Hand-over note after my visit to a group of rehabilitation clinics.

They want a suspended locomotor therapy system: a lying patient is lifted off a couch, and trunk and legs are moved in a swimming wave. They plan 20 systems a year. Their own technicians install and repair them with hand tools.

**Patient**
- Up to 120 kg, carried at five zones from upper chest to ankles, left and right separately.
- At least 0.4 m of lift above the couch; a wave of 0.6 Hz, 100 mm up and down.
- Chest-to-ankle distance adjustable from 0.9 to 1.4 m, reset for every patient with one hand: pull up to 80 N, grip no higher than 1.95 m. Left-to-right distance 200 to 550 mm.
- Couch top 450 to 650 mm high; it bears 1,200 N on its edge.
- Eight half-hour sessions a day.

**Room**
- Everything, operator's place included, within 4 x 4 m under a 2.75 m ceiling. 0.75 m stays free on both sides of the couch's middle 1.5 m.
- No fixings in floor, walls or ceiling, yet it must not tip when someone leans on it with 300 N.
- No piece over 2.7 m long or 0.9 m wide, because of lift and doors. Total mass up to 500 kg.
- Two ordinary 230 V outlets, 2.8 kW together, and no other supplies. Up to 60 dB(A) at the couch.

**Safety**
- On a stop or mains failure the patient stays where he is. Staff can then set him down within 30 s without mains.
- IEC 60601-1 applies.

**Must take**
- 19-inch rack units: two computers of 2U and a stimulator of 1U.
- Two 21.5-inch monitors (VESA 100) and a 52-inch patient display (VESA 400 x 200).

**Cost**
- Parts and manufacture below 45,000 euros a system.

# The design

**What carries 120 kg, and what moves it**

Five zones with a left and a right support make ten cords. I share the patient out as 16, 16, 18, 7 and 3 kg a cord from chest to ankle, which adds up to 120 kg. The pelvis sets the size: 18 kg x 9.81 = 177 N.

A winch motor on each cord is the obvious answer. On a 60 mm pulley it must hold 177 N x 0.03 m = 5.3 N m all session, and ten such drives cost too much. Counterweights need no power, but they double the moving mass and put another 120 kg on the frame. So I let compressed air carry the weight and a small motor add only the motion.

A 25 mm cylinder pulls the cord directly. At 7 bar its piston gives 484 mm² x 0.7 MPa, less 12 N of seal drag, so 327 N. A bare cylinder would change its force along the stroke. I put an 80 mm jacket round the barrel and a second 80 mm tube below it, about 5.3 litres together. The full stroke of 560 mm displaces 0.27 litres, or 5%.

The motor then has little to do. At 0.6 Hz and 100 mm, 18 kg needs 26 N to accelerate, the air spring adds 3 N and the seals 12 N: 41 N. A bought 60 W gearmotor with 2 N m gives 67 N at the pulley, and 0.5 m/s against the 0.38 m/s needed. It turns a rubber-lined pulley with a 40 degree vee. A sprung roller presses the cord in with 120 N, so it grips 120 / sin 20° x 0.3 = 105 N, above the motor's peak of 97 N. The pelvis cord's own pull round the vee adds some 130 N.

Legs need less force. A sealed regulator limits each thigh to 2.5 bar (109 N) and each ankle to 1.5 bar (61 N). That limits only the air, and a motor at its peak would add 97 N. So the four leg motors get a current limit of 1.3 A, fixed in hardware, which leaves them 35 N. A thigh takes 10 N to accelerate, 3 N and 12 N, so 25 N. Every board keeps to 1.3 A by itself; only a resistor in the loom plugs of the trunk axes raises this to 3.6 A, so a swapped board can't lift the limit on a leg.

**Holding him when everything is off**

Trapped air holds a force but no position, so each cord gets a brake that a spring shuts and air opens. The spring leaves about 400 N on two rubber linings with a 90 degree vee. Four flanks then carry 1,130 N in all. That holds 340 N at a friction of 0.3, against 177 N of patient or 327 N of an unloaded piston. A 42 mm piston at 7 bar gives 890 N against the spring's 475 N.

Without mains, a red knob on the console connects a battery to the brake valves and the vent valves. Air kept in the main by a check valve opens the brakes, and each cylinder vents through a 1 mm orifice while its motor is shorted.

**A frame that stands on its own**

Two arches carry two rails. Straight posts would be simpler, but on the same feet they stand 0.70 m from the couch's edge. The arch of 1,425 mm radius leaves 1.04 m at couch height, where hips and elbows pass. Each arch divides into a crown and two legs to get through the doors. A 40 x 6 mm tube inside each joint carries the bending, and the rail clamp closes round it.

I allow 25 kg a module, so patient and modules weigh 2,400 N. With the whole load at mid-span, a 35 mm rail sees 1,200 N x 2.16 m / 4 = 650 N m, or 154 MPa, and sags 17 mm. A 30 mm rail would sag 31 mm. With the modules pushed to one end, that arch takes 78%: 936 N a rail, with the joint 0.461 m inside the foot. That is 430 N m, or 90 MPa in the splice of S235.

On each side a straight tie and a bowed pipe brace the arches lengthwise. Legs and braces are sawn from standard pipe, and rolled or bent where they curve.

**Moving five modules by hand**

Each module is a folded 3 mm aluminium crossbeam with two cylinders under it, side by side and pointing opposite ways. That keeps the cover 190 mm wide, and modules can close up to 202 mm.

Plain bushes on both rails would jam. With a friction of 0.2 and 184 mm of guide length, any push more than 0.46 m off the rail wedges them, and the rails are 1.06 m apart. So the left rail gets ball bushings in dowelled carriers. The right one gets acetal bushes with an oval bore, which lets the rails be 1 mm out of parallel either way.

A spring lever presses a rubber pad on the left rail with 258 N. A strap at five times the pad's lever arm releases it with 52 to 62 N. Sideways, each mechanism slides in slots of the crossbeam and is locked by a clamp lever.

**Making twenty a year**

Twenty systems mean 100 covers and 200 cylinders a year. Moulds for covers 1.35 m long would not pay, so covers, console and cabinet are laser-cut, bent and powder coated. Cylinders are sawn from drawn aluminium tube and held between milled plates by tie rods. Milled and turned pieces are 6061 aluminium, apart from steel for rails, tie rods and welded pieces, and acetal, PTFE or brass for most that slide. The couch is a welded frame of S355 tube under plywood and foam.

**Air, power and cables**

One oil-free pump sits on a 24 litre receiver in a foam-lined cabinet. Filling all ten cylinders for the heaviest patient takes about 140 litres of free air, so 2.8 minutes at 50 l/min. A second pump would halve that, but its 550 W would bring the rated loads to the whole 2.8 kW before any losses. After filling the air stays sealed in, and the pump mostly rests during the session.

The console holds the rack units, a 24 V supply, a backup battery and an isolating transformer. A 28 mm conduit climbs one leg with an 8 mm air main and an 11 mm loom. Plug-in loops go on from module to module, so each is wired and tested on the bench. Lanyards come taut before a loop does.

**Putting it up and repairing it**

The head arch stands first. A hoist carries braces and rails while the modules are threaded on, then the foot arch closes the frame and the clamps are pinched. For repairs, tray and cover ends come off on the rails. An M5 screw holds a cord brake open. A screw coupling about 0.3 m above the hook leaves a bare cord end that passes seal and fairlead.

**Check against the brief**

- 120 kg at ten points: met, 327 N against 177 N at the pelvis, 109 against 69 N at a thigh and 61 against 29 N at an ankle.
- Lift: met, 460 mm above the couch.
- Wave: met by calculation, 41 N of 67 N at the pelvis, 25 N of 35 N at a thigh, and 0.38 of 0.5 m/s.
- Spacing: met, 0.81 to 1.89 m lengthwise and 170 to 610 mm across.
- Resetting lengthwise: met by calculation, 62 N at most on the strap and an estimated 30 N of push, so about 70 N together, with the hand loop ending 1.76 m up. The sideways clamp levers hang at 2.01 m, too high for short staff; they need a grip that stays below 1.95 m and doesn't overload their M6 studs.
- Couch: met at 565 mm. I estimate 140 MPa under 1,200 N on the edge; to be tested.
- Daily duty: to be tested. It means 8,640 waves a day for each cord, with two bends in each; the 2 mm rope runs on a pulley of 30 times its diameter. The test must also set when cords are replaced, well before one breaks under a patient.
- Room: met, about 3.6 x 3.3 m with the operator's place in front of the desk, and 2.48 m high, with 0.86 m free between couch and monitors and nothing standing on the couch's other side. Hand loops and side braces cross the free space from 1.76 m up; foam sleeves cover the low ends of the bowed pipes, up to 1.95 m, against head knocks.
- Leaning: tipping met for the frame without anchors. 300 N at the top is 740 N m, against about 1,500 N m from some 200 kg of frame and modules, even with all modules pushed to one end. Sway is to be tested. The cabinet misses it: 300 N at its top is 245 N m, which would take over 100 kg on its feet, about twice its weight. Console, screen and empty couch aren't shown to stand either, so all four need wider feet, to be worked out.
- Largest piece: met, a leg of 2.41 x 0.77 m.
- Mass: to be weighed. The budget is 385 kg, but I expect up to 450 kg with cables.
- Power: met by calculation, even if everything draws its rating at once. Console loads of 1,680 W and cabinet loads of 570 W make 2,250 W. If supply and transformer lose a fifth of what the console takes in, it takes 1,680 / 0.8 = 2,100 W, so 2,670 W in all. But the 24 V rails peak at 34 A, or 810 W of the supply's 1,000 W, which makes it 2,430 W against 2,800 W. The real draw is to be measured.
- Noise and IEC 60601-1: to be tested. Foam and receiver serve the first, transformer and earth studs the second. The standard's safety factors for whatever carries the patient are to be worked out.
- Holding: to be tested, because it rests on the linings' friction; at 0.3 only 4% is left over an unloaded piston. If a cord slips, the brake needs a stronger spring.
- Setting down in 30 s: to be tested with air in the main, where I estimate 17 s for the ankles, and missed without it: the brakes stay shut, and he must be lifted out. So each module needs a small air bottle behind a check valve, for its brakes alone; its size is to be worked out. A failed main then no longer shuts the brakes, so a pressure switch on it must stop the session while the bottles are full.
- Rack units and displays: met, with 11U and both VESA patterns.
- Hand tools: missed for putting up, which also needs a hoist; repair is to be tried. Two hand-cranked stands must take the hoist's place, by turns under both rails so that each module can pass; their load and footing are to be worked out.
- Cost: not costed; quotes must show that it stays below 45,000 euros. Air lifting with small motors, folded covers and drawn-tube cylinders serve it.

Two weak spots remain. Nothing measures the cord itself, so its creep on the pulley goes unseen until the empty cords are zeroed at the next session. A test over a session's 1,080 waves must show whether the sprung roller needs an encoder. And a motor can still add 35 N to the air's force on a leg; what a leg may bear is to be settled with the clinics before release.

The model that follows doesn't have the lower grips for the clamp levers, the air bottles with their pressure switch, the wider feet, or the hand-cranked stands. Release waits for all of them, for a trial of bottles, pressure switch and current limit under load, and for every test left open above, the cords' life and the brakes' hold among them.

design.py (build123d, millimetres) builds the pieces and their assembly, and ends with product, the parts list, where each made piece names the folder of its shop programs. Its other words: bodies: what moves as one, the first standing still; joins: how the copies of a body hold; joints: a tree, each at 0 in the pose drawn; stops: copies that meet at the end of a range; couples: gears, screws, belts and cables; springs: their two ends; cables: drawn only; order: each copy with the way it comes from, and how far; show: about six seconds of the product at work; beside: lies by the product; slings: cloth or cord fast to two bodies; carries: the load of its use; yearly: how many are made in a year; spec: the ratings, loads, sizes and flows of such a product; drives: what moves each axis; tools: tool points with their payload. Part 1 of 6:

FILE: design.py
"""Suspended locomotor therapy system: ten cord drives in five modules under two arches, with couch, screen, console and compressor cabinet.
x runs across the couch, y toward the patient's head."""
import math
from functools import cache

from build123d import *


X, Y, Z = Vector(1, 0, 0), Vector(0, 1, 0), Vector(0, 0, 1)
LOW = (Align.CENTER, Align.CENTER, Align.MIN)
HIGH = (Align.CENTER, Align.CENTER, Align.MAX)
CUT = Mode.SUBTRACT


def sin(a): return math.sin(math.radians(a))
def cos(a): return math.cos(math.radians(a))
def tan(a): return math.tan(math.radians(a))


# Screws: pitch, tapping drill and clearance hole by thread size
PITCH = {3: 0.5, 4: 0.7, 5: 0.8, 6: 1, 8: 1.25, 10: 1.5}
CORE = {3: 2.5, 4: 3.3, 5: 4.2, 6: 5, 8: 6.8, 10: 8.5}
CLEAR = {3: 3.4, 4: 4.5, 5: 5.5, 6: 6.6, 8: 9, 10: 11}
SHEET_PILOT, SHEET_CLEAR, SHEET_HEAD = 2.8, 4, 2.9  # for ST3.5 screws
CLINCH_HOLE = 8.7  # for M6 self-clinching nuts
LEAD_IN, BARB, RUBBER_GRIP = 0.5, 0.4, 0.8
EDGE_BREAK = 0.3  # on cut edges that a hand meets; the blanks of covers and panels are brushed before bending and coating

# Arches; angles are measured at the arch's centre, from the horizontal
ARCH_R, ARCH_Z, ARCH_Y = 1425, 1012, 1080
PIPE_D, PIPE_WALL = 48.3, 3.6
FOOT_ANGLE, CLAMP_ANGLE, TIE_ANGLE, BOW_ANGLE = -41, 67, 52.5, 34
CROWN_GAP = 0.02  # degrees at each end of the crown
SPLICE_D, SPLICE_WALL, SPLICE_ANGLE = 40, 6, 13  # carries 430 N m across the joint
SLEEVE_D, SLEEVE_L = 18, 44.6  # keeps a brace bolt from crushing the leg
FOOT_D, FOOT_T, FOOT_PAD_T, ANCHOR_R, ANCHORS, ANCHOR_CAP_D, ANCHOR_CAP_H = 170, 8, 3, 65, 4, 17, 6
ANCHOR_AT = [(ANCHOR_R * cos(a), ANCHOR_R * sin(a)) for a in range(45, 360, 360 // ANCHORS)]
FOOT_TOP = FOOT_PAD_T + FOOT_T
STUB_L = (ARCH_Z + ARCH_R * sin(FOOT_ANGLE) - FOOT_TOP) / cos(FOOT_ANGLE)  # the leg's mitred end is a butt-welded stub
FOOT_X = ARCH_R * cos(FOOT_ANGLE) + STUB_L * sin(FOOT_ANGLE)
GUSSET_W, GUSSET_T = 42, 6
CLAMP_L, CLAMP_T, CLAMP_GAP, CLAMP_BORE_R, CLAMP_ROUND = 72, 32, 1, 25, 28  # the halves bear on each other under the pipe, and stand apart over it
RAIL_DROP, CLAMP_DROP, CLAMP_TIP, PINCH_DROP, PINCH_SEAT, SLIT = 70, 104, 26, 95, 14, 2
CLAMP_BOLTS = [(-20, 0), (20, 0), (0, -38)]
CLAMP_SPOT_D, CLAMP_SEAT, CLAMP_BOLT_L = 20, 29, 70
RAIL_D, RAIL_L, RAIL_LEAD = 35, 2280, 0.7
RAIL_GROUND, RAIL_CHROME = 34.95, 0.015  # ground undersize, so that the chrome brings it to 34.98, g6
CLAMP_RAIL_BORE, CLAMP_LEAD, CAP_RAIL_HOLE, PINCH_HEAD_D = RAIL_D + 0.05, 1, 38, 11  # one half of each clamp grips the rail, and its cap clears it
RAIL_X, RAIL_Z = (ARCH_R - RAIL_DROP) * cos(CLAMP_ANGLE), ARCH_Z + (ARCH_R - RAIL_DROP) * sin(CLAMP_ANGLE)
RAIL_CAP_D, RAIL_CAP_L, RAIL_CAP_END = 40, 24, 4
BRACE_D, BRACE_WALL, BRACE_SADDLE, BRACE_SET, BRACE_SPIGOT = 26.9, 2.6, 21, 45, 14
BRACE_HALF = ARCH_Y - BRACE_SET
BOW_END, BOW_KNEE, BOW_SLOPE = 20, 50, 44
BOW_RISE = 2 * ARCH_R * sin((TIE_ANGLE - BOW_ANGLE) / 2) - BRACE_D
BOW_STRAIGHT = BOW_RISE / tan(BOW_SLOPE / 2) - (BRACE_HALF - BOW_END)
BOW_R = (BRACE_HALF - BOW_END - BOW_STRAIGHT * cos(BOW_SLOPE)) / sin(BOW_SLOPE) - BOW_KNEE
BOW_PATH = [BOW_END, (BOW_SLOPE, BOW_KNEE), BOW_STRAIGHT, (-2 * BOW_SLOPE, BOW_R), BOW_STRAIGHT, (BOW_SLOPE, BOW_KNEE), BOW_END]
BOW_PAD_D, BOW_PAD_ARC = 53, 11  # foam covers the bows' low ends, up to 1950 above the floor
STOP_W, STOP_BASE, STOP_LID, STOP_BUTTON_D, STOP_TRAVEL, STOP_SCREW_X = 84, 26, 24, 68, 4, 37
STOP_LID_PITCH, STOP_RECESS_D, STOP_RECESS, STOP_HEAD_D, STOP_HEAD_H = 64, 9, 5, 6, 3  # the lid's four captive screws
STOP_STRAP_T, STOP_STRAP_W, STOP_STRAP_R, STOP_STRAP_GAP = 2, 64, 24.5, 1.5
STOP_GLAND = (20, -STOP_W / 2, STOP_BASE / 2)  # M12 x 1.5
FLOOR_CONDUIT_D = 16  # guards the air main between cabinet and console
CONDUIT_D, MAIN_D, LOOM_D = 28, 8, 11  # NW 23 conduit: air main and loom fill 36 % of its 22.6 mm bore
FEED_OUT, FEED_BACK, TIE_T, TIE_ANGLES = 21, 32, 1.3, (-32, -14, 14, 29)  # the feed conduit runs behind the leg
FEED_BESIDE, FEED_TIE_Y = 27.8, (880, 650, 420)  # and along the right tie

# Modules; z is measured from the underside of the cover
MODULE_Y = [745, 520, 295, -25, -340]
MODULE_L, MODULE_W, MODULE_H, MODULE_RAIL = 1350, 190, 300, 205
MODULE_Z = RAIL_Z - MODULE_RAIL
COVER_T, COVER_BEND, COVER_ROUND, SEAM_X, SEAM = 1.5, 12, 60, 490, 0.5
INNER_Y = MODULE_W / 2 - COVER_T
SIDE_SLOT, SIDE_SLOT_Z, SIDE_SLOT_W = (95, 405), 27, 7
CORD_SLOT, CORD_SLOT_W = (60, 400), 11
STRAP_SLOT_L, STRAP_SLOT_W, RAIL_HOLE = 70, 11, 39
PLUG_AT, PLUG_D, PLUG_HOLE = [(x, 38) for x in (-552, -282, 282, 552)], 52, 44
PORT_X, PORT_D, PORT_H, PORT_SEAT, PORT_HOLE = 411, 36, 22, 12, 34
PORT_THREAD, PORT_PITCH, PORT_NECK, PORT_GRIP, PORT_BODY_D, PORT_BODY_L, PORT_NUT_T = 32, 1.5, 19, 8, 38, 24, 5  # M32 x 1.5 socket
PORT_PLUG_Z = PORT_NECK - PORT_GRIP
PORT_Z = MODULE_H + SEAM - PORT_PLUG_Z
PORT_BRACKET_W, PORT_BRACKET_Y, PORT_SCREWS = 50, (-62, -26.5, 24), [(-15, -50), (15, -50)]  # y of its foot's end, its riser and its top's end
INLET_Z, LANYARD_L = 205, 360
ELBOW_WALL, ELBOW_R, HOSE_RISE, ELBOW_RUN, HOSE_TIP = 1.5, 70, 112, 25, 45
ELBOW_PATH = [HOSE_RISE - ELBOW_R - SEAM - PORT_H + PORT_SEAT, (90, ELBOW_R), ELBOW_RUN]
TOP_SCREWS = [(x, s * 79) for x in (-290, 0, 290) for s in (-1, 1)]
TRAY_SCREW_X, SHELL_SCREW_X, SIDE_SCREW_Z = 330, 560, 280
END_SCREW_IN, CORNER_Z, SIDE_SCREW_PITCH, END_SCREW_PITCH = 11, 130, 170, 194  # two screws on each side of each upright corner
SIDE_CORNER_Z, END_CORNER_Z = ([CORNER_Z + s * pitch / 2 for s in (-1, 1)] for pitch in (SIDE_SCREW_PITCH, END_SCREW_PITCH))
ANGLE_LEG, ANGLE_L = 18, 210  # the angle that they go into
BEAM_L, BEAM_T, BEAM_Z, BEAM_LIP = 1150, 3, 237, 22
BEAM_TOP = BEAM_Z + BEAM_T
BLOCK_W, BLOCK_T, BLOCK_Y, BLOCK_DROP, BLOCK_ROUND, BLOCK_SCREW_X, BLOCK_TAP = 56, 24, 66, 26, 22, 20, 11
BUSH_D, BUSH_PLAY, BUSH_FLANGE_D, BUSH_FLANGE_T, BUSH_NOSE = 41, 0.3, 46, 2, 2.5
BUSH_SEAT, BUSH_FLOAT = BUSH_D + 0.08, 1  # the right bushes are oval, so that rails out of parallel don't jam
BALL_D, BALL_L, BALL_GROOVE_D, BALL_GROOVE_W, BALL_GROOVE_IN, CIRCLIP_T = 52, 70, 49, 2.1, 45.3, 2  # LM35UU ball bushings guide on the left rail
CARRIER_W, CARRIER_L, CARRIER_Y, CARRIER_DROP, CARRIER_ROUND, CARRIER_PITCH = 68, 45, 57, 31, 28, (26, 13)
DOWEL_D, DOWEL_L, PRESSED, SLIDING = 5, 12, -0.02, 0.02  # a dowel's holes are reamed under or over its size
BRAKE_Y, BRAKE_T, BRAKE_DROP, BRAKE_OUT, BRAKE_RAIL_HOLE, BRAKE_SLOT, BRAKE_TURN = 11, 20, 37, 60, 37, 10.4, 6
PAD_L, PAD_T, PAD_SQUEEZE = 18, 3, 0.5
LEVER_W, LEVER_H, LEVER_PAD, LEVER_SPRING, LEVER_TAIL, LEVER_PULL = 10, 16, 15, 30, 42, 75  # lengths from the pivot
PIVOT_D, PIVOT_PLAY, YOKE_W, YOKE_GAP, YOKE_Y, YOKE_X = 6, 0.1, 36, 26, 7.5, (56, 65, 82)  # the yoke's back, floor and end
PIVOT_DROP = RAIL_D / 2 + PAD_T - PAD_SQUEEZE + LEVER_H / 2
BRAKE_ROOF = LEVER_TAIL * sin(BRAKE_TURN) + LEVER_H / 2 * cos(BRAKE_TURN) - PIVOT_DROP
SPRING_D, SPRING_WIRE, SPRING_COILS, SPRING_FREE, SPRING_L, SPRING_BORE = 14, 2, 11, 57, 42, 15  # 8.6 N/mm: 258 N on the pad, which holds 175 N; 52 to 62 N at the strap
SPRING_TOP = LEVER_H / 2 + SPRING_L - PIVOT_DROP
PULL_X = RAIL_X + LEVER_PAD - LEVER_PULL
PULL_OUT, PULL_BUCKLE, PULL_TAIL, HAND_R, HAND_SLOPE, HAND_LAP = 290, 35, 80, 22, 22, 58  # under the cover; the hand loop ends 1765 above the floor
EYELET_D, EYELET_HOLE, EYELET_T, EYELET_PITCH = 16, 8, 0.5, 32  # two eyelets close the hand loop
BLOCK_UNIT_Y, BLOCK_UNIT_L, BLOCK_UNIT_W, BLOCK_UNIT_H, BLOCK_UNIT_SCREW = 56, 70, 26, 40, 42  # air manifold and terminal block
GROMMET_X, GROMMET_Y, GROMMET_HOLE, GROMMET_BORE = 215, 64, 28, 22

# Mechanism, under the cover: x runs from the hanging cord toward the cylinder's tail, y and z are the module's
CORD_D, CORD_Y, PULLEY_R = 3, 24, 30  # stainless wire rope 7 x 19 of 2 mm, in a smooth PA12 jacket of 3 +/-0.03; it breaks at 2 kN
CORD_RANGE, CORD_X = (85, 305), [265, 265, 265, 85, 85]  # the cords' distance from the middle, and how each module is set
LOWER, LIFT = 285, 275  # cord travel, 560 in all; its last 100 are slack, with the slings on the couch
BORE, BARREL_D, BARREL_Z = 25, 30, 130
JACKET_D, JACKET_WALL, JACKET_Y, RESERVOIR_Z, PLATE_R = 80, 2, 44, 47, 43  # jacket and reservoir hold 5.3 litres
JACKET_AT = [(JACKET_Y, BARREL_Z), (JACKET_Y, RESERVOIR_Z)]
ROD_D, ROD_AT, ROD_GRIP, ROD_THREAD = 8, [(JACKET_Y + s * 30, (BARREL_Z + RESERVOIR_Z) / 2) for s in (-1, 1)], 14, 24
HEAD_X, HEAD_T, TAIL_T, SEAT, BARREL_SEAT = 80, 27, 18, 8, 6
RING_CORD, SMALL_CORD, SQUEEZED = 2.5, 1.5, 0.8  # O-rings are squeezed by 20 %; the tubes bottom on metal
JACKET_GROOVE, BARREL_GROOVE, SPIGOT_D = JACKET_D + 1.9, BARREL_D + 0.2, JACKET_D - 2 * (JACKET_WALL + SQUEEZED * RING_CORD)
PILOT_D, RING_SEAT = JACKET_D - 2 * JACKET_WALL - 0.3, 4  # each ring lies on a shoulder, and the tube goes on past it over a pilot
TUBE_LEAD, TUBE_LEAD_ANGLE = 1.5, 20  # the mouths are wider than the seals that enter them
STOPPER_IN, STOPPER_FLANGE, STOPPER_FLOAT, STOPPER_HOLE, STOPPER_STEM, VENT_D = 9, 2, 1, 12, 12, 4
STOPPER_GROOVES = [(BORE - 2 * SQUEEZED * RING_CORD, -6, -2.7), (STOPPER_HOLE - 2 * SQUEEZED * SMALL_CORD, 8, 10)]  # root, from, to
BUMPER_T, BUMPER_BORE, BUMPER_NOTCH, PISTON_L, PISTON_PLAY, PISTON_NOSE, PISTON_NOSE_D = 8, 13, (21, 3), 38, 0.35, 8, 18
CUP_ROOT, CUP_W, CUP_GROOVE, CUP_AT, ANCHOR_L, ANCHOR_DEPTH = 17, 4, 4.5, 25, 16, 18
JACKET_X, BARREL_X = HEAD_X + HEAD_T - SEAT, HEAD_X + HEAD_T - BARREL_SEAT
PISTON_X = BARREL_X + BUMPER_T + LOWER
STOPPER_X = PISTON_X + LIFT + PISTON_L + BUMPER_T + STOPPER_IN
TAIL_X = STOPPER_X + STOPPER_FLANGE + STOPPER_FLOAT
BARREL_L, JACKET_L = STOPPER_X - BARREL_X, TAIL_X + SEAT - JACKET_X
ROD_L = TAIL_X + TAIL_T + 11 - (HEAD_X + HEAD_T - ROD_GRIP)
AIR_HOLE, AIR_HOLE_AT = 6, 12
HANGER_X, HANGER_T, TONGUE_W, TONGUE_TAP, FLOAT = 540, 12, 32, 14, 0.2
SLIDER_D, SLIDER_T, SLIDER_NECK, SLIDER_SLOT = 30, 6, 12, 12.3
GLAND_D, GLAND_SEAT, GLAND_PILOT, GLAND_BORE, CORD_HOLE, CORD_SEAL_D, CORD_SEAL_L = 10, 8, 3, 3.2, 3.5, 6, 2.5
SEAL_LEAD, SEAL_LEAD_ANGLE, SEAL_DRILL, SEAL_RELIEF = 0.4, 30, 5.8, 0.5  # the cord seal's seat is reamed, behind a lead-in
SENSOR_Y, SENSOR_X, SENSOR_THREAD, PASSAGE_D, PASSAGE_PORT, PASSAGE_Z = 58, 10, 13.157, 11.8, 10, (106, 70)  # G1/4
PLATE_TOP = BARREL_Z + PLATE_R
PULLEY_Z = BARREL_Z - PULLEY_R
FORK_Y, CHEEK, FORK_BASE, FORK_TOP, FORK_SCREW_Z = (2, 39), 9, 14, 148, (112, 141)
FORK_MID = sum(FORK_Y) / 2
BEARING_D, BEARING_W, SHAFT_D, SHAFT_FLAT, BEARING_LIP_D = 22, 7, 8, 3.5, 18  # 608
FLANGE_W, FLANGE_T, FLANGE_PITCH, PILOT_L = 48, 5, 38, 2
KEEPER_D, KEEPER_AT = 4, (PULLEY_R - 36 * cos(60), PULLEY_Z + 36 * sin(60))
RIM_D, RIM_W, LINING_W, LINING_BORE, LINING_D, HUB_D, COLLAR_D, COLLAR_L, END_PLAY = 66, 10, 6, 50, 61, 22, 12, 0.8, 0.2
HUB_SCREW_Z, VEE, VEE_ROOT = -8.5, 40, 27  # the vee trebles the lining's grip
NOSE_X, NOSE_W, NOSE_Z, NOSE_POCKET, NOSE_POCKET_Z, NOSE_FLOOR, CORD_WAY = (-16, PULLEY_R - FLANGE_W / 2), 46, (33, 119), 14, 74.5, -4.5, 5  # the block for pinch roller and cord brake
NOSE_PITCH, NOSE_SPOT_D, NOSE_SPOT, NOSE_TAP, NOSE_DOWEL_D, NOSE_DOWEL_L = 12.5, 8, 4.5, 9, 3, 10
ROLLER_D, ROLLER_W, PLUNGER_D, PLUNGER_PITCH, PLUNGER_L = 12, 5, 16, 1.5, 40  # its polyurethane tyre presses the cord into the vee with 120 N, at 19 MPa
ROLLER_X = -(CORD_D + ROLLER_D) / 2
# Cord brake: a spring shuts it, and air opens it; drawn open
GRIP_Z, GRIP_PITCH, GRIP_TRAVEL, GRIP_SHUT = 56, 36, 2.5, 1.6  # its linings meet the cord after 1 mm, and are pressed home on it at GRIP_SHUT
JAW_W, JAW_L, JAW_T, JAW_VEE, JAW_X = 8, 32, 3, 1.3, 1.3  # linings of 90 Shore A with a vee of 90 degrees: four flanks bear at 7 MPa, and run 0.3 clear
JAW_BACK, JAW_OUTLINE = JAW_X + JAW_T, [(0, -JAW_W / 2), (0, JAW_W / 2), (-JAW_T, JAW_W / 2), (-JAW_T, JAW_VEE), (JAW_VEE - JAW_T, 0), (-JAW_T, -JAW_VEE), (-JAW_T, -JAW_W / 2)]
SHOE_POCKET, SHOE_POCKET_R, SHOE_PLAY, SHOE_T, SHOE_TAP = (15, 32.4), 3.5, 0.2, 11.5, 7.5  # the pocket's end walls take the cord's pull
SHOE_STUD, SHOE_RELIEF, SHOE_RELIEF_D, SHOE_Z = 6, 1.5, 3.7, JAW_BACK + SHOE_T + NOSE_X[0]  # M5; SHOE_Z is its back, from the roller block's face outward
GRIP_BORE, GRIP_ROD, GRIP_WALL, GRIP_PISTON_T, GRIP_BOSS_D, GRIP_BOSS, GRIP_PLAY, GRIP_ROD_PLAY = 42, 12, 11, 8, 20, 0.5, 0.2, 0.1
GRIP_L = GRIP_WALL + GRIP_TRAVEL + GRIP_BOSS + GRIP_PISTON_T
GRIP_PISTON_L, GRIP_RING, GRIP_CAGE_TAP = GRIP_L - SHOE_Z, 37.5, 8  # an M5 screw through the pot holds the brake open while a cord is changed
GRIP_GROOVES = [(GRIP_ROD - 2 * SQUEEZED * SMALL_CORD, 5.5, 2), (GRIP_RING + 0.1, GRIP_PISTON_L - GRIP_PISTON_T / 2, 3.3)]  # root, middle, width
GRIP_SPRING_D, GRIP_SPRING_WIRE, GRIP_SPRING_COILS, GRIP_SPRING_FREE, GRIP_SPRING_L = 32, 4, 4, 48, 32  # 29.7 N/mm: 475 N when open, 400 N on the cord after the seals' drag
POT_D, POT_BORE, POT_FLANGE, POT_FLOOR = 38, 34, 5, 3
GRIP_PORT_TAP, GRIP_WAY, GRIP_WAY_R = 6, 2.5, 15.5  # M5
GRIP_VALVE_D, GRIP_VALVE_L, GRIP_INLET_D, GRIP_INLET_AT, GRIP_INLET_OUT = 16, 34, 9, 13, 18
BRANCH_AT, BRANCH_D, BRANCH_L, BRANCH_DROP, BRANCH_TUBE = (NOSE_X[0] - GRIP_WALL / 2, 78, 140), 13, 36, 18, 6
LIMIT_X, LIMIT_D, LIMIT_L = 20, 16, 40  # the limb axes' fixed regulators, in the tube behind the branch
FILL_ORIFICE, VENT_ORIFICE = 0.7, 1  # they bound how fast a stuck valve lifts, and how fast the patient is lowered
VALVE_AT, VALVE_W, VALVE_H, VALVE_T, VALVE_SCREW_Y, VALVE_PORT_Z, VALVE_WAY, VALVE_SEAL_D, G18 = (20, 46), 26, 42, 22, 9, 11, 4, 8, 9.728
BRACKET_T, BRACKET_Z, BRACKET_FRONT, BRACKET_EDGE, BRACKET_TOP = 2, 12, -80, 10, 38
BRACKET_SCREWS, LOCK_X = [(44, 28), (60, 28)], -35
LOCK_WASHER_T, LOCK_HUB_D, LOCK_HUB_H, LOCK_ARM, LOCK_STUD = 1.6, 16, 10, 70, 10  # the clamp lever hangs below the cover
FAIRLEAD_D, FAIRLEAD_FLANGE, FAIRLEAD_T, FAIRLEAD_L, FAIRLEAD_BORE = 12, 16, 2, 6, 3.6
FLARE_R, FLARE_L = 20, 7  # a cord that leans up to 20 degrees lies on the fairlead's flare, and on no edge
FLARE_MOUTH = FAIRLEAD_BORE / 2 + FLARE_R - math.sqrt(FLARE_R**2 - FLARE_L**2)
CLIP_D, CLIP_T, CLIP_GROOVE = 9, 1.1, (-BRACKET_T - 1.5, -BRACKET_T - 0.3)  # DIN 6799
BOARD_L, BOARD_W, BOARD_T, BOARD_AT, STANDOFF_H = 130, 46, 1.6, (-9, 60), 10
BOARD_HOLES = [(x, y) for x in (-61, 61) for y in (-19, 19)]
PLUGS = {"bus": (-58, 0), "motor": (48, 15), "encoder": (59, 0), "valve": (24, -18), "brake": (36, -18), "sensor": (48, -18)}  # the board's sockets

# Slings
WEB_W, WEB_T, PAD_CLOTH_T = 25, 1.5, 4
RING_WIRE, RING_SIDE, RING_R = 4, 26, 6
HOOK_WIRE, HOOK_R, HOOK_SIDE, HOOK_SLEEVE = 6, 10, 34, (9.5, 16)  # DIN 5299 D, 6 x 60
STRAP_LAP, BUCKLE_DOWN, LAP_GAP = 150, 110, 0.02  # each strap runs back through its buckle, which sets its length
WRAP_R = (RING_WIRE + WEB_T) / 2
HOOK_ON_RING = 2 * RING_R + RING_SIDE * sin(60) - (RING_WIRE + HOOK_WIRE) / 2 - 0.25
EYE_R, EYE_WIRE, EYE_SHANK_D, EYE_L = 6, 4, 6, 26
LINK_D, LINK_L, LINK_UP = 13, 20, 300  # the cord's screw coupling
EYE_ON_HOOK = 2 * HOOK_R + HOOK_SIDE + EYE_R - (EYE_WIRE + HOOK_WIRE) / 2 - 0.25
CUFF_R, CUFF_W, CUFF_Z, CUFF_RING_Z = 57, 125, 814, 1088
BELT_R, BELT_Z, BELT_LEAN, BELT_RISE, BELT_W, BELT_ARC, CHEST_W = 148, 750, 7, 222, 105, 68, 170
BELT_RING_X = BELT_R * cos(BELT_LEAN) + BELT_RISE * sin(BELT_LEAN) + WRAP_R * cos(BELT_LEAN)
BELT_RING_Z = BELT_Z + BELT_R * (1 - sin(BELT_LEAN)) + BELT_RISE * cos(BELT_LEAN) - WRAP_R * sin(BELT_LEAN)
SPREADER_T, SPREADER_L, SPREADER_SLOT_Y, SPREADER_BAR, SPREADER_EYE, SPREADER_EYE_D = 3, 186, 70, 1.2, 16, 16
HOOK_ON_SPREADER = SPREADER_EYE + (SPREADER_EYE_D - HOOK_WIRE) / 2 - 0.15
HEAD_R, HEAD_BAND_W, HEAD_TILT, HEAD_REACH, HEAD_TOP = 96, 50, 36, 275, 32

# Couch, about the middle of its own floor space
COUCH_Y, COUCH_L, COUCH_W, COUCH_ROUND, COUCH_TOP = 175, 1850, 580, 70, 565
COUCH_BOARD_T, FOAM_T, FOAM_ROUND, VINYL_T = 15, 44, 12, 1
COUCH_TUBE, COUCH_BAR, COUCH_WALL, COUCH_X = 25, 20, 2.5, 250
COUCH_LEG, COUCH_LEG_WALL = 30, 4  # 140 MPa at the node under 1200 N on the edge, with feet that slide: 2.5 times under yield
COUCH_ARC_R, COUCH_ARC_TOP, COUCH_ARC, COUCH_NODE, COUCH_FOOT = 1160, 360, 44, 24, (46, 64, 4)
COUCH_STUB_L = (COUCH_ARC_TOP - COUCH_ARC_R * (1 - cos(COUCH_ARC)) - COUCH_FOOT[2]) / sin(COUCH_ARC)  # mitred ends are butt-welded stubs
STRUT_PATH = [(-COUCH_NODE, 650)]
COUCH_BOARD_Z = COUCH_TOP - VINYL_T - FOAM_T - COUCH_BOARD_T
COUCH_FRAME_L, COUCH_RAIL_X, COUCH_SCREW_Y = 1660, COUCH_X - (COUCH_BAR + COUCH_TUBE) / 2, (-740, -500, 500, 740)
COUCH_FRAME_H, COUCH_FRAME_WALL = 40, 2  # bears a patient who sits down on its edge
COUCH_ACCESS = 10  # lets the screw's head through the lower wall

# Console and cabinet, each about the middle of its own floor space
PANEL_T = 1.5
CONSOLE_AT, CONSOLE_W, CONSOLE_D, CONSOLE_Z, CONSOLE_TOP, CONSOLE_RIM = (-1615, 597), 570, 600, 28, 615, 28
CONSOLE_FEET = [(x, y) for x in (-242, 242) for y in (-252, 252)]
CONSOLE_SIDE_H = CONSOLE_TOP - CONSOLE_Z - 2 * CONSOLE_RIM
CONSOLE_MID = (CONSOLE_TOP + CONSOLE_Z) / 2
VENT_PITCH, VENT_W, VENT_L = 20, 5, 12
DOOR_T, DOOR_GAP, WINDOW_W, WINDOW_H, GLASS_T, DOOR_LOCK_AT, DOOR_LOCK_HOLE, HINGE_Z = 16, 2, 280, 496, 3, (-209, -14), 19, 180
FRONT_LIP, BACK_LIP = 40, 24
RACK_OPEN, RACK_HOLE_X, RACK_U, RACK_EDGE, RACK_HEIGHT, RACK_CASE_W = 451, 232.5, 44.45, 6.35, 11, 446  # 19 inch rack of 11 U, IEC 60297
RACK_SET, RACK_T, RACK_LEG = 40, 3, 24  # its rails stand back from the door, for handles and plugs
RACK_UNITS = [(CONSOLE_MID + (below + u / 2 - RACK_HEIGHT / 2) * RACK_U, u) for below, u in ((2, 2), (6, 2), (8, 2), (10, 1), (4, 1))]  # height of the middle, and rack units
RACK_SCREWS = [z + s * (u * RACK_U / 2 - RACK_EDGE) for z, u in RACK_UNITS for s in (-1, 1)]
SUPPLY_DEEP, COMPUTER_DEEP, STIMULATOR_DEEP, BATTERY_DEEP = 280, 360, 210, 200
MAIN_CHECK_Z, MAIN_CHECK_D, MAIN_CHECK_L = 250, 15, 44
LOWERING_AT, LOWERING_D, LOWERING_L, PATIENT_AT, PATIENT_D, PATIENT_L = (200, 520), 30, 45, (200, 420), 18, 24  # lowering switch and patient socket, on the side toward the couch
BACK_SCREW_IN, BACK_HOLE_D, CABLE_Z = 14, 40, 100
MAINS_X, MAINS_Z, MAINS_CUT, MAINS_PITCH, MAINS_DEEP = 200, 122, (28, 48), 40, 30  # IEC 60320 C14 inlet with fuse and switch
BAR_W, BAR_T, FOOT_STUD = 40, 5, 16  # bars spread the load of feet and posts into the sheet
GRILLE_AT, GRILLE_R, GRILLE_SLOT, GRILLE_ARC = [(-95, -45), (95, -45)], (24, 34, 44, 54), 6, 64
LEAD_SLOT_Y, LEAD_SLOT = 252, (200, 28)
TRANSFORMER_AT = (0, 60)
POST_AT, POST_D = [(x, y) for x in (-262, 262) for y in (-267, 60)], 22
POST_STUD, POST_RELIEF, POST_RELIEF_D, POST_TAP = 12, 2, 6.2, 18  # M8 at both ends
DESK_W, DESK_D, DESK_T, DESK_Y, DESK_TOP, DESK_ROUND = 676, 640, 18, -165, 868, 45
POST_L = DESK_TOP - DESK_T - CONSOLE_TOP
STAND_AT, STAND_D, STAND_T, STAND_RIM, STAND_TAP, STAND_SCREWS = [(-25 + s * 246, 135) for s in (-1, 1)], 110, 12, 5, 7.5, [(-25, -20), (25, -20)]
MONITOR_W, MONITOR_H, MONITOR_T, MONITOR_Z, MONITOR_FRONT, VESA, VESA_PLATE, VESA_T = 490, 310, 56, 1223, -3, 100, 120, 3
ARM_W, ARM_T, ARM_R, ARM_RISE, ARM_SLOPE = 35, 8, 16, 116, 75
ARM_RUN = (MONITOR_FRONT + MONITOR_T + VESA_T + ARM_T / 2 - 2 * ARM_R * (1 - cos(ARM_SLOPE))) / sin(ARM_SLOPE)
ARM_PATH = [ARM_RISE, (-ARM_SLOPE, ARM_R), ARM_RUN, (ARM_SLOPE, ARM_R), 220]
KEYBOARD_AT, MOUSE_AT = [(-148, -126), (176, -126)], [(-220, -335), (209, -335)]
CABINET_AT, CABINET_W, CABINET_D, CABINET_Z, CABINET_TOP, LID_H, LID_CORNER, PLINTH_H = (-1590, 1477), 512, 628, 35, 767, 48, 22, 112
CABINET_FEET = [(x, y) for x in (-218, 218) for y in (-262, 266)]
CABINET_LIP, GRIP_SLOT, GRIP_DOWN = 22, (390, 16), 24
CABINET_H = CABINET_TOP - CABINET_Z
LID_LAP, LID_SCREWS = 44, [(x, z) for x in (-200, 200) for z in (12, 34)]  # the back is screwed to the lid
LINING_T, FAN_D, FAN_T, FAN_PITCH, FAN_HOLE, FAN_Z = 20, 114, 25, 105, 4.4, 620
TANK_D, TANK_L, TANK_FEET, TANK_DECK, PUMP_Y = 260, 520, [(x, y) for x in (-100, 100) for y in (-150, 150)], 310, (-125,)  # one pump: with a second, the rated loads would use the whole 2.8 kW before losses
DRAIN_Z, DRAIN_Y, DRAIN_W, DRAIN_H, DRAIN_GRIP = 13, 262, 30, 80, 10  # the receiver's drain pipe leads to a timer valve at the back
TIMER_Z, TIMER_WINDOW = 100, 24  # a finger reaches its dial and test button through the back
BOTTLE_AT, BOTTLE_D, BOTTLE_H = (40, CABINET_D / 2 + 55), 90, 190

# Patient screen
SCREEN_W, SCREEN_H, SCREEN_T, SCREEN_TILT, SCREEN_Y, SCREEN_Z = 1160, 630, 40, 31.5, 1399, 70
SCREEN_VESA, SCREEN_LEG_D, SCREEN_LEG_WALL, SCREEN_LEG_R = (400, 200), 22, 2, 40  # VESA 400 x 200
SCREEN_LEG_PATH = [470, (SCREEN_TILT - 180, SCREEN_LEG_R), 380]
SCREEN_LEG_START = (SCREEN_LEG_D / 2 + SCREEN_LEG_R * (1 + cos(SCREEN_TILT)) - SCREEN_Z + (SCREEN_T + SCREEN_LEG_D / 2) * cos(SCREEN_TILT)) / sin(SCREEN_TILT)


# ---------------------------------------------------------------- Sketches and features that several pieces share

def track(moves, start=(0, 0), heading=0, offset=0):
    """The edges of a plane path: a number runs straight, (angle, radius) bends, to the left if positive."""
    at, edges = Vector(*start), []
    for move in moves:
        way, left = X.rotate(Axis.Z, heading), Y.rotate(Axis.Z, heading)
        if isinstance(move, tuple):
            angle, radius = move
            centre = at + left * math.copysign(radius, angle)
            edges.append(Edge.make_three_point_arc(*(centre + (at + left * offset - centre).rotate(Axis.Z, angle * k / 2) for k in range(3))))
            at, heading = centre + (at - centre).rotate(Axis.Z, angle), heading + angle
        else:
            edges.append(Edge.make_line(at + left * offset, at + left * offset + way * move))
            at += way * move
    return edges


def strip(moves, t, start=(0, 0), heading=0):
    """The section of a bent strip of thickness t, about its middle line."""
    a, b = (track(moves, start, heading, s * t / 2) for s in (1, -1))
    return Face(Wire([*a, *b, Edge.make_line(a[0] @ 0, b[0] @ 0), Edge.make_line(a[-1] @ 1, b[-1] @ 1)]))


def mirrored_strip(half, t, start=(0, 0)):
    """A strip that runs alike to both sides from its level middle; the first move is halved."""
    end = track(half, start)[-1] @ 1
    first = (2 * half[0][0], half[0][1]) if isinstance(half[0], tuple) else 2 * half[0]
    return strip([*half[:0:-1], first, *half[1:]], t, (-end.X, end.Y), -sum(m[0] for m in half if isinstance(m, tuple)))


def eye(r, drop, lap, turn, slope=12, knee=6):
    """The moves of webbing that turns round a bar, comes back to itself and lies along itself for the lap."""
    slant = (2 * r - WEB_T - LAP_GAP - 2 * knee * (1 - cos(slope))) / sin(slope)
    return [(180 * turn, r), drop, (slope * turn, knee), slant, (-slope * turn, knee), lap]


def half_section(*points):
    """The half section of a turned piece, from (radius, z) corners."""
    return Plane.XZ * Face(Wire.make_polygon([(r, z, 0) for r, z in points]))


def tube_section(d, wall=0, square=False):
    with BuildSketch() as section:
        for size, mode in ((d, Mode.ADD), (d - 2 * wall, CUT))[:1 + bool(wall)]:
            RectangleRounded(size, size, max(size / 2 - d / 2 + 2 * wall, 0.5), mode=mode) if square else Circle(size / 2, mode=mode)
    return section.sketch


def led_in_tube(d, bore_d, length, both):
    """The half section of a pressure tube, with a lead-in at its upper end or at both."""
    r, way, mouth = d / 2, bore_d / 2, bore_d / 2 + TUBE_LEAD * tan(TUBE_LEAD_ANGLE)
    return half_section((r, 0), (r, length), (mouth, length), (way, length - TUBE_LEAD), *([(way, TUBE_LEAD), (mouth, 0)] if both else [(way, 0)]))


def bent(moves, section, start=(0, 0), heading=0):
    """A tube or wire of that section, bent in the XY plane."""
    with BuildPart() as tube:
        sweep(Plane((*start, 0), x_dir=Z, z_dir=X.rotate(Axis.Z, heading)) * section, Wire(track(moves, start, heading)), is_frenet=False)
    return tube.part


def bore(d, depth):
    """A drilled hole from z = 0 down, with the drill's point."""
    with BuildPart() as hole:
        revolve(half_section((0, 0), (d / 2, 0), (d / 2, -depth), (0, -depth - d / 2 / tan(70))))
    return hole.part


def tapped(d, depth):
    """A blind thread from z = 0 down, drilled three pitches deeper."""
    r, deep = CORE[d] / 2, depth + 3 * PITCH[d]
    with BuildPart() as hole:
        revolve(half_section((0, 0), (d / 2, 0), (d / 2, -depth), (r, -depth), (r, -deep), (0, -deep - r / tan(70))))
    return hole.part


def brushed(sheet, edge, t=PANEL_T, open_holes=()):
    """The sheet with its square cut edges broken by that much. Round holes that a screw, plug or grommet fills are drawn plain."""
    with BuildPart() as piece:
        add(sheet)
        if edge:
            cuts = [face for face in piece.faces() if 2 * face.area < t * sum(rim.length for rim in face.edges())]
            skin = {rim: face for face in set(piece.faces()) - set(cuts) for rim in face.edges() if (round(2 * rim.radius, 1) in open_holes if rim.is_closed else rim.length > t)}
            chamfer([rim for cut in cuts for rim in cut.edges() if rim in skin and abs(cut.normal_at(rim @ 0.5).dot(skin[rim].normal_at(rim @ 0.5))) < cos(80)], edge)
    return piece.part


def pan(corners, heights, t=PANEL_T, relief=0, edge=0):
    """A sheet on the XY plane, with a flange of the given outside height along each edge (0: none); bend radius t. edge: the break on the flanges' cut edges."""
    corners = [Vector(*c) for c in corners]
    ways = [(b - a).normalized() for a, b in zip(corners, corners[1:] + corners[:1])]
    inset, flat = [2 * t * bool(h) for h in heights], []
    for k, corner in enumerate(corners):
        a, b = ways[k - 1], ways[k]
        flat.append(corner + (b * inset[k - 1] - a * inset[k]) / a.cross(b).Z)
    with BuildPart() as sheet:
        extrude(Face(Wire.make_polygon(flat)), t, dir=Z)
        for a, b, way, h in zip(flat, flat[1:] + flat[:1], ways, heights):
            if h:
                section = Plane(a + way * relief, x_dir=way.cross(Z), z_dir=-way) * strip([2 * t, (90, 1.5 * t), h - 2 * t], t, (-2 * t, t / 2))
                add(brushed(extrude(section, (b - a).length - 2 * relief, dir=way, mode=Mode.PRIVATE), edge, t))
    return sheet.part


def corners_of(w, d):
    """A rectangle's corners; its edges then run front, right, back, left."""
    return [(-w / 2, -d / 2), (w / 2, -d / 2), (w / 2, d / 2), (-w / 2, d / 2)]


def facing(point, axis, x_dir=None):
    """A place whose z points along axis."""
    return Location(Plane(point, x_dir=x_dir, z_dir=axis))


# ---------------------------------------------------------------- Frame

CLAMP_BOLT_ANGLE, CROWN_START = math.degrees(CLAMP_BOLTS[1][0] / ARCH_R), CLAMP_ANGLE + CROWN_GAP
LEG_HOLES = [(BOW_ANGLE, SLEEVE_D), (TIE_ANGLE, SLEEVE_D), (CLAMP_ANGLE - CLAMP_BOLT_ANGLE, CLEAR[8])]
CROWN_HOLES = [CLAMP_ANGLE + CLAMP_BOLT_ANGLE, 180 - CLAMP_ANGLE - CLAMP_BOLT_ANGLE]
SPLICE_START, SPLICE_HOLES = CLAMP_ANGLE - SPLICE_ANGLE / 2, [CLAMP_ANGLE + s * CLAMP_BOLT_ANGLE for s in (-1, 1)]


@cache
def make_leg():
    with BuildPart() as leg:
        add(bent([(CLAMP_ANGLE - FOOT_ANGLE, ARCH_R)], tube_section(PIPE_D, PIPE_WALL), (ARCH_R * cos(FOOT_ANGLE), ARCH_R * sin(FOOT_ANGLE)), 90 + FOOT_ANGLE))
        for angle, d in LEG_HOLES:
            with PolarLocations(ARCH_R, 1, angle):
                Cylinder(d / 2, 2 * PIPE_D, mode=CUT)
    return leg.part


@cache
def make_crown():
    with BuildPart() as crown:
        add(bent([(180 - 2 * CROWN_START, ARCH_R)], tube_section(PIPE_D, PIPE_WALL), (ARCH_R * cos(CROWN_START), ARCH_R * sin(CROWN_START)), 90 + CROWN_START))
        for angle in CROWN_HOLES:
            with PolarLocations(ARCH_R, 1, angle):
                Cylinder(CLEAR[8] / 2, 2 * PIPE_D, mode=CUT)
    return crown.part


@cache
def make_splice():
    with BuildPart() as splice:
        add(bent([(SPLICE_ANGLE, ARCH_R)], tube_section(SPLICE_D, SPLICE_WALL), (ARCH_R * cos(SPLICE_START), ARCH_R * sin(SPLICE_START)), 90 + SPLICE_START))
        for angle in SPLICE_HOLES:
            with PolarLocations(ARCH_R, 1, angle):
                Cylinder(CLEAR[8] / 2, 2 * SPLICE_D, mode=CUT)
    return splice.part


@cache
def make_crush_sleeve():
    with BuildPart() as sleeve:
        extrude(tube_section(SLEEVE_D, (SLEEVE_D - CLEAR[10]) / 2), SLEEVE_L / 2, both=True)
    return sleeve.part


@cache
def make_foot_stub():
    with BuildPart() as stub:
        extrude(tube_section(PIPE_D, PIPE_WALL), STUB_L + PIPE_D)
        split(bisect_by=Plane((0, 0, STUB_L), z_dir=(-tan(FOOT_ANGLE), 0, 1)), keep=Keep.BOTTOM)
    return stub.part


def foot_outline():
    with BuildSketch() as outline:
        Circle(FOOT_D / 2)
        with Locations(*ANCHOR_AT):
            Circle(CLEAR[10] / 2, mode=CUT)  # for M10 floor anchors, where the floor takes them; else they are capped
    return outline.sketch


@cache
def make_foot_plate():
    with BuildPart() as plate:
        extrude(foot_outline(), FOOT_T)
        Hole(5)  # vents the leg
    return plate.part


@cache
def make_foot_pad():
    with BuildPart() as pad:
        extrude(foot_outline(), FOOT_PAD_T)
    return pad.part


@cache
def make_foot_gusset():
    toe, rise = 4, 1 / tan(-FOOT_ANGLE)
    with BuildPart() as gusset:
        with BuildSketch():
            Polygon((toe, 0), (GUSSET_W, 0), (GUSSET_W, GUSSET_W * rise), (toe, toe * rise), align=None)
        extrude(amount=GUSSET_T)
    return gusset.part


def clamp_outline():
    with BuildSketch() as outline:
        Polygon((CLAMP_L / 2, CLAMP_T), (-CLAMP_L / 2, CLAMP_T), (-CLAMP_L / 2, -CLAMP_T), (-CLAMP_TIP, -RAIL_DROP + 16), (-CLAMP_TIP, -CLAMP_DROP),
                (CLAMP_TIP, -CLAMP_DROP), (CLAMP_TIP, -RAIL_DROP + 16), (CLAMP_L / 2, -CLAMP_T), align=None)
        fillet(outline.vertices().filter_by_position(Axis.Y, -CLAMP_DROP - 1, 0), 14)
    return outline.sketch


CLAMP_BORE_AT = (-0.2, PIPE_D / 2 - CLAMP_BORE_R)  # the seat is wider than the pipe, which is curved


def clamp_body(rail_hole):
    """x along the arch, y outward, z from the arch's plane, where the two halves meet."""
    with BuildPart() as body:
        extrude(clamp_outline(), CLAMP_T)
        fillet(body.edges().filter_by(Axis.X).group_by(Axis.Y)[-1].sort_by(Axis.Z)[-1], CLAMP_ROUND)
        Box(2 * CLAMP_L, 2 * CLAMP_T, CLAMP_GAP, align=(Align.CENTER, Align.MIN, Align.MIN), mode=CUT)
        with Locations(facing((0, *CLAMP_BORE_AT), X)):
            Cylinder(CLAMP_BORE_R, 2 * CLAMP_L, mode=CUT)
        with Locations((0, -RAIL_DROP)):
            Cylinder(rail_hole / 2, 4 * CLAMP_T, mode=CUT)
        with Locations(*[(x, y, CLAMP_SEAT) for x, y in CLAMP_BOLTS]):
            Cylinder(CLEAR[8] / 2, 4 * CLAMP_T, mode=CUT)
            Cylinder(CLAMP_SPOT_D / 2, CLAMP_T, align=LOW, mode=CUT)
    return body.part


@cache
def make_clamp_cap():
    """The outer half: it closes round the pipe, and the rail passes it freely."""
    return clamp_body(CAP_RAIL_HOLE)


@cache
def make_clamp_half():
    """The inner half: its bore alone takes the rail."""
    with BuildPart() as half:
        add(clamp_body(CLAMP_RAIL_BORE))
        with Locations((0, -RAIL_DROP, CLAMP_T)):
            Cone(CLAMP_RAIL_BORE / 2, CLAMP_RAIL_BORE / 2 + CLAMP_LEAD, CLAMP_LEAD, align=HIGH, mode=CUT)
        with Locations((0, -CLAMP_DROP)):
            Box(SLIT, 2 * (CLAMP_DROP - RAIL_DROP), 4 * CLAMP_T, mode=CUT)
        with Locations(facing((PINCH_SEAT, -PINCH_DROP, CLAMP_T / 2), X)):
            Cylinder(PINCH_HEAD_D / 2, CLAMP_L, align=LOW, mode=CUT)
            Cylinder(CLEAR[6] / 2, PINCH_SEAT, align=HIGH, mode=CUT)
            Cylinder(3, CLAMP_L, align=HIGH, mode=CUT)
    return half.part


@cache
def make_rail():
    with BuildPart() as rail:
        Cylinder(RAIL_GROUND / 2, RAIL_L)
        chamfer(rail.edges().filter_by(GeomType.CIRCLE), RAIL_LEAD)
    return rail.part


@cache
def make_rail_cap():
    r, seat, depth = RAIL_CAP_D / 2, (RAIL_D - RUBBER_GRIP) / 2, RAIL_CAP_L - RAIL_CAP_END
    with BuildPart() as cap:
        revolve(half_section((0, 0), (seat, 0), (seat, LEAD_IN - depth), (seat + LEAD_IN, -depth), (r, -depth), (r, RAIL_CAP_END - 2), (r - 2, RAIL_CAP_END), (0, RAIL_CAP_END)))
    return cap.part


@cache
def make_tie():
    with BuildPart() as tie:
        extrude(tube_section(BRACE_D, BRACE_WALL), BRACE_HALF, both=True)
    return tie.part


@cache
def make_bow():
    return bent(BOW_PATH, tube_section(BRACE_D, BRACE_WALL), (-BRACE_HALF, 0))


@cache
def make_bow_sleeve():
    """Slit foam that is opened over a bow's low end; drawn closed."""
    return bent([*BOW_PATH[:3], (-BOW_PAD_ARC, BOW_R)], tube_section(BOW_PAD_D, (BOW_PAD_D - BRACE_D + RUBBER_GRIP) / 2), (-BRACE_HALF, 0))


@cache
def make_brace_end():
    """z from the leg's middle; the saddle lies along x."""
    r, spigot, tip = BRACE_D / 2, BRACE_D / 2 - BRACE_WALL - 0.2, BRACE_SET + BRACE_SPIGOT
    with BuildPart() as end:
        revolve(half_section((5, BRACE_SADDLE), (r, BRACE_SADDLE), (r, BRACE_SET), (spigot, BRACE_SET), (spigot, tip - 1), (spigot - 1, tip), (5, tip)))
        Cylinder(PIPE_D / 2, 2 * BRACE_D, rotation=(0, 90, 0), mode=CUT)
    return end.part


@cache
def make_stop_strap():
    """A saddle round the leg; its ears stop short of the box, so that the screws draw it tight."""
    t, r, bend = STOP_STRAP_T, STOP_STRAP_R + STOP_STRAP_T / 2, 1.5 * STOP_STRAP_T
    drop = PIPE_D - STOP_STRAP_GAP - STOP_STRAP_R - 2 * t
    with BuildPart() as strap:
        extrude(mirrored_strip([(-90, r), drop, (90, bend), STOP_W / 2 + 4 - r - bend], t, (0, (PIPE_D + t) / 2)), STOP_STRAP_W / 2, both=True)
        with Locations(*[facing((s * STOP_SCREW_X, -PIPE_D / 2, 0), Y) for s in (-1, 1)]):
            Cylinder(CLEAR[4] / 2, 4 * t, mode=CUT)
    return strap.part


@cache
def make_stop_base():
    with BuildPart() as base:
        with BuildSketch():
            RectangleRounded(STOP_W, STOP_W, 8)
        extrude(amount=STOP_BASE)
        with Locations((0, 0, 4)):
            Box(60, STOP_W - 8, STOP_BASE, align=LOW, mode=CUT)
            Box(50, STOP_W - 40, STOP_BASE - 4 - STOP_TRAVEL, align=LOW)  # the contact block
        with GridLocations(2 * STOP_SCREW_X, 0, 2, 1):
            Cylinder(2, 12, align=LOW, mode=CUT)
        with Locations(facing(STOP_GLAND, Y)):
            Cylinder(6, 12, mode=CUT)
    return base.part

@cache
def make_stop_lid():
    with BuildPart() as lid:
        with BuildSketch():
            RectangleRounded(STOP_W, STOP_W, 8)
        extrude(amount=STOP_LID)
        fillet(lid.edges().group_by(Axis.Z)[-1], 4)
        Hole(11.05)
        with Locations((0, 0, STOP_LID - STOP_RECESS)):
            with GridLocations(STOP_LID_PITCH, STOP_LID_PITCH, 2, 2):
                Cylinder(STOP_RECESS_D / 2, STOP_RECESS, align=LOW, mode=CUT)
                Cylinder(STOP_HEAD_D / 2, STOP_HEAD_H, align=LOW)
    return lid.part


@cache
def make_stop_button():
    r = STOP_BUTTON_D / 2
    with BuildPart() as button:
        with BuildSketch(Plane.XZ):
            with BuildLine():
                Polyline((0, 30), (0, -STOP_LID), (11, -STOP_LID), (11, STOP_TRAVEL), (r, STOP_TRAVEL), (r, 12))
                RadiusArc((r, 12), (0, 30), -42)
            make_face()
        revolve()
    return button.part


@cache
def make_conduit_tie(pipe=PIPE_D, apart=math.hypot(FEED_OUT, FEED_BACK)):
    leg, conduit = (pipe + TIE_T) / 2, (CONDUIT_D + TIE_T) / 2
    lean = math.degrees(math.asin((leg - conduit) / apart))
    with BuildPart() as tie:
        extrude(mirrored_strip([(90 + lean, leg), apart * cos(lean), (87 - lean, conduit)], TIE_T, (0, -leg)), 2.4, both=True)
        with Locations((0, apart + conduit + 2)):
            Box(7, 5, 8)
    return tie.part


# ---------------------------------------------------------------- Module: crossbeam, slides and brake

def slider_slots():
    """The middle and the length of each slot that a slider runs in, for the mechanism on the +y side."""
    return [(x - sum(CORD_RANGE) / 2, CORD_RANGE[1] - CORD_RANGE[0] + SLIDER_NECK) for x in (HEAD_X + HEAD_T / 2, HANGER_X)]


BLOCK_AT, CARRIER_AT = [(RAIL_X, s * BLOCK_Y) for s in (-1, 1)], [(-RAIL_X, s * CARRIER_Y) for s in (-1, 1)]
CARRIER_SCREWS, CARRIER_DOWELS = ([(s * CARRIER_PITCH[0], s * hand * CARRIER_PITCH[1]) for s in (-1, 1)] for hand in (1, -1))
BLOCK_SCREWS = [(x + s * BLOCK_SCREW_X, y) for x, y in [*BLOCK_AT, (-RAIL_X, BRAKE_Y)] for s in (-1, 1)] + [(x + dx, y + dy) for x, y in CARRIER_AT for dx, dy in CARRIER_SCREWS]
BEAM_DOWELS = [(x + dx, y + dy) for x, y in CARRIER_AT for dx, dy in CARRIER_DOWELS]
UNIT_SCREWS = [(sx * BLOCK_UNIT_SCREW, sy * BLOCK_UNIT_Y) for sy in (1, -1) for sx in (-1, 1)]


@cache
def folded_beam():
    t, r, half, high = BEAM_T, 1.5 * BEAM_T, INNER_Y - BEAM_T / 2, MODULE_H - COVER_T - BEAM_Z - BEAM_T
    with BuildPart() as beam:
        extrude(Plane.YZ * mirrored_strip([half - r, (90, r), high - 2 * r, (90, r), BEAM_LIP - 2 * t], t, (0, t / 2)), BEAM_L / 2, both=True)
        with BuildSketch():
            for s in (-1, 1):
                for x, length in slider_slots():
                    with Locations((s * x, s * CORD_Y)):
                        SlotOverall(length, SLIDER_SLOT)
                with Locations((-s * GROMMET_X, s * GROMMET_Y)):
                    Circle(GROMMET_HOLE / 2)
            with Locations(*BLOCK_SCREWS):
                Circle(CLEAR[6] / 2)
            with Locations(*UNIT_SCREWS, *[(s * (PORT_X + x), s * y) for s in (-1, 1) for x, y in PORT_SCREWS]):
                Circle(SHEET_PILOT / 2)
        extrude(amount=t, mode=CUT)
        with Locations(*[(x, y, high) for x, y in TOP_SCREWS]):
            Cylinder(SHEET_PILOT / 2, 4 * t, mode=CUT)
        with Locations(*[facing((s * x, 0, SIDE_SCREW_Z - BEAM_Z), Y) for x in (TRAY_SCREW_X, SHELL_SCREW_X) for s in (-1, 1)]):
            Cylinder(SHEET_PILOT / 2, 2 * MODULE_W, mode=CUT)
    return beam.part


@cache
def make_crossbeam():
    with BuildPart() as beam:
        add(folded_beam())
        with Locations(*BEAM_DOWELS):
            Cylinder((DOWEL_D + SLIDING) / 2, BEAM_T, align=LOW, mode=CUT)
    return beam.part


def block_outline(width, drop, round_end):
    """Seen along the rail, which is at the origin."""
    with BuildSketch() as outline:
        with Locations((0, BEAM_Z - MODULE_RAIL)):
            Rectangle(width, BEAM_Z - MODULE_RAIL + drop, align=(Align.CENTER, Align.MAX))
        fillet(outline.vertices().group_by(Axis.Y)[0], round_end)
    return outline.sketch


BLOCK_HOLES = [facing((s * BLOCK_SCREW_X, BEAM_Z - MODULE_RAIL, 0), Y) for s in (-1, 1)]
CARRIER_HOLES, CARRIER_PINS = ([facing((x, BEAM_Z - MODULE_RAIL, -y), Y) for x, y in places] for places in (CARRIER_SCREWS, CARRIER_DOWELS))


@cache
def make_slide_block():
    with BuildPart() as block:
        extrude(block_outline(BLOCK_W, BLOCK_DROP, BLOCK_ROUND), BLOCK_T / 2, both=True)
        Hole(BUSH_D / 2)
        chamfer(block.edges().filter_by(GeomType.CIRCLE).filter_by(lambda e: e.is_closed).sort_by(Axis.Z)[-1], LEAD_IN)
        with Locations(*BLOCK_HOLES):
            add(tapped(6, BLOCK_TAP), mode=CUT)
    return block.part


@cache
def round_bush():
    """Pressed in until the barb on its nose springs out behind the block."""
    r, seat, flange, c, back, nose = (RAIL_D + BUSH_PLAY) / 2, BUSH_SEAT / 2, BUSH_FLANGE_D / 2, LEAD_IN, -BLOCK_T - 0.2, -BLOCK_T - BUSH_NOSE
    with BuildPart() as bush:
        revolve(half_section((r + c, nose), (seat - 0.3, nose), (seat + 0.3, back - 0.5), (seat + 0.3, back), (seat, back), (seat, 0), (flange, 0), (flange, BUSH_FLANGE_T),
                             (r + c, BUSH_FLANGE_T), (r, BUSH_FLANGE_T - c), (r, nose + c)))
    return bush.part


@cache
def make_floating_bush():
    with BuildPart() as bush:
        add(round_bush())
        with BuildSketch():
            SlotCenterToCenter(2 * BUSH_FLOAT, RAIL_D + BUSH_PLAY)
        extrude(amount=2 * BLOCK_T, both=True, mode=CUT)
    return bush.part


@cache
def make_bushing_carrier():
    """Two screws hold it, and two dowels set it in line with its fellow."""
    with BuildPart() as carrier:
        extrude(block_outline(CARRIER_W, CARRIER_DROP, CARRIER_ROUND), CARRIER_L / 2, both=True)
        Hole((BALL_D + SLIDING) / 2)
        chamfer(carrier.edges().filter_by(GeomType.CIRCLE).filter_by(lambda e: e.is_closed).sort_by(Axis.Z)[-1], LEAD_IN)
        with Locations(*CARRIER_HOLES):
            add(tapped(6, BLOCK_TAP), mode=CUT)
        with Locations(*CARRIER_PINS):
            add(bore(DOWEL_D + PRESSED, DOWEL_L - BEAM_T + 1), mode=CUT)
    return carrier.part


@cache
def make_ball_bushing():
    r, way, root, end, inner, outer = BALL_D / 2, RAIL_D / 2, BALL_GROOVE_D / 2, BALL_L / 2, BALL_GROOVE_IN / 2, BALL_GROOVE_IN / 2 + BALL_GROOVE_W
    half = [(r, inner), (root, inner), (root, outer), (r, outer), (r, end - 1), (r - 1, end), (way + 1, end), (way, end - 1)]
    with BuildPart() as bushing:
        revolve(half_section(*half, *[(x, -z) for x, z in half[::-1]]))
    return bushing.part


@cache
def make_circlip():
    with BuildPart() as clip:
        with BuildSketch():
            Circle(BALL_GROOVE_D / 2 + 5)
            Circle(BALL_GROOVE_D / 2, mode=CUT)
            Rectangle(BALL_D, 4, align=(Align.MIN, Align.CENTER), mode=CUT)
        extrude(amount=CIRCLIP_T / 2, both=True)
    return clip.part


def brake_outline():
    """Seen along the rail, which is at the origin; x points to the module's middle."""
    with BuildSketch() as outline:
        with Locations((-BRAKE_OUT, -BRAKE_DROP)):
            RectangleRounded(BRAKE_OUT + BLOCK_W / 2, BRAKE_DROP + BEAM_Z - MODULE_RAIL, 2, align=Align.MIN)
    return outline.sketch


@cache
def make_brake_housing():
    """The lever lies in the slot under the rail, and its tail stops on the slot's roof."""
    with BuildPart() as housing:
        extrude(brake_outline(), BRAKE_T / 2, both=True)
        Hole(BRAKE_RAIL_HOLE / 2)
        with Locations((-LEVER_PAD, -PIVOT_DROP)):
            Hole((PIVOT_D + PRESSED) / 2)
        with Locations((0, BRAKE_ROOF)):
            Box(4 * BRAKE_OUT, BRAKE_DROP, BRAKE_SLOT, align=(Align.CENTER, Align.MAX, Align.CENTER), mode=CUT)
        with Locations(facing((-LEVER_PAD - LEVER_SPRING, SPRING_TOP, 0), -Y)):
            Cylinder(SPRING_BORE / 2, 2 * BRAKE_DROP, align=LOW, mode=CUT)
        with Locations(*BLOCK_HOLES):
            add(tapped(6, BLOCK_TAP), mode=CUT)
    return housing.part


def lever_outline():
    """Seen from above, about the pivot; the strap hangs in the yoke at its end."""
    back, floor, end = YOKE_X
    with BuildSketch() as outline:
        with Locations((-LEVER_TAIL, 0)):
            Rectangle(LEVER_TAIL + back, LEVER_W, align=(Align.MIN, Align.CENTER))
        with Locations((back, YOKE_Y)):
            Rectangle(end - back, YOKE_W, align=(Align.MIN, Align.CENTER))
        with Locations((floor, YOKE_Y)):
            Rectangle(end - floor, YOKE_GAP, align=(Align.MIN, Align.CENTER), mode=CUT)
        fillet([v for v in outline.vertices() if abs(v.X - floor) < 0.1 or (abs(v.X - back) < 0.1 and abs(v.Y) < LEVER_W / 2 + 0.1)], 4.5)
    return outline.sketch


@cache
def make_brake_lever():
    with BuildPart() as lever:
        extrude(lever_outline(), LEVER_H / 2, both=True)
        for x, d in ((0, PIVOT_D + PIVOT_PLAY), (LEVER_PULL, PIVOT_D + PRESSED)):
            with Locations(facing((x, 0, 0), Y)):
                Hole(d / 2)
    return lever.part


@cache
def make_brake_pad():
    with BuildPart() as pad:
        Box(PAD_L, LEVER_W - 0.4, PAD_T, align=LOW)
    return pad.part


@cache
def make_brake_spring():
    with BuildPart() as spring:
        extrude(tube_section(SPRING_D, SPRING_WIRE), SPRING_L)
    return spring.part


PULL_R, PULL_PIN_Z = (PIVOT_D + WEB_T) / 2, MODULE_RAIL - PIVOT_DROP
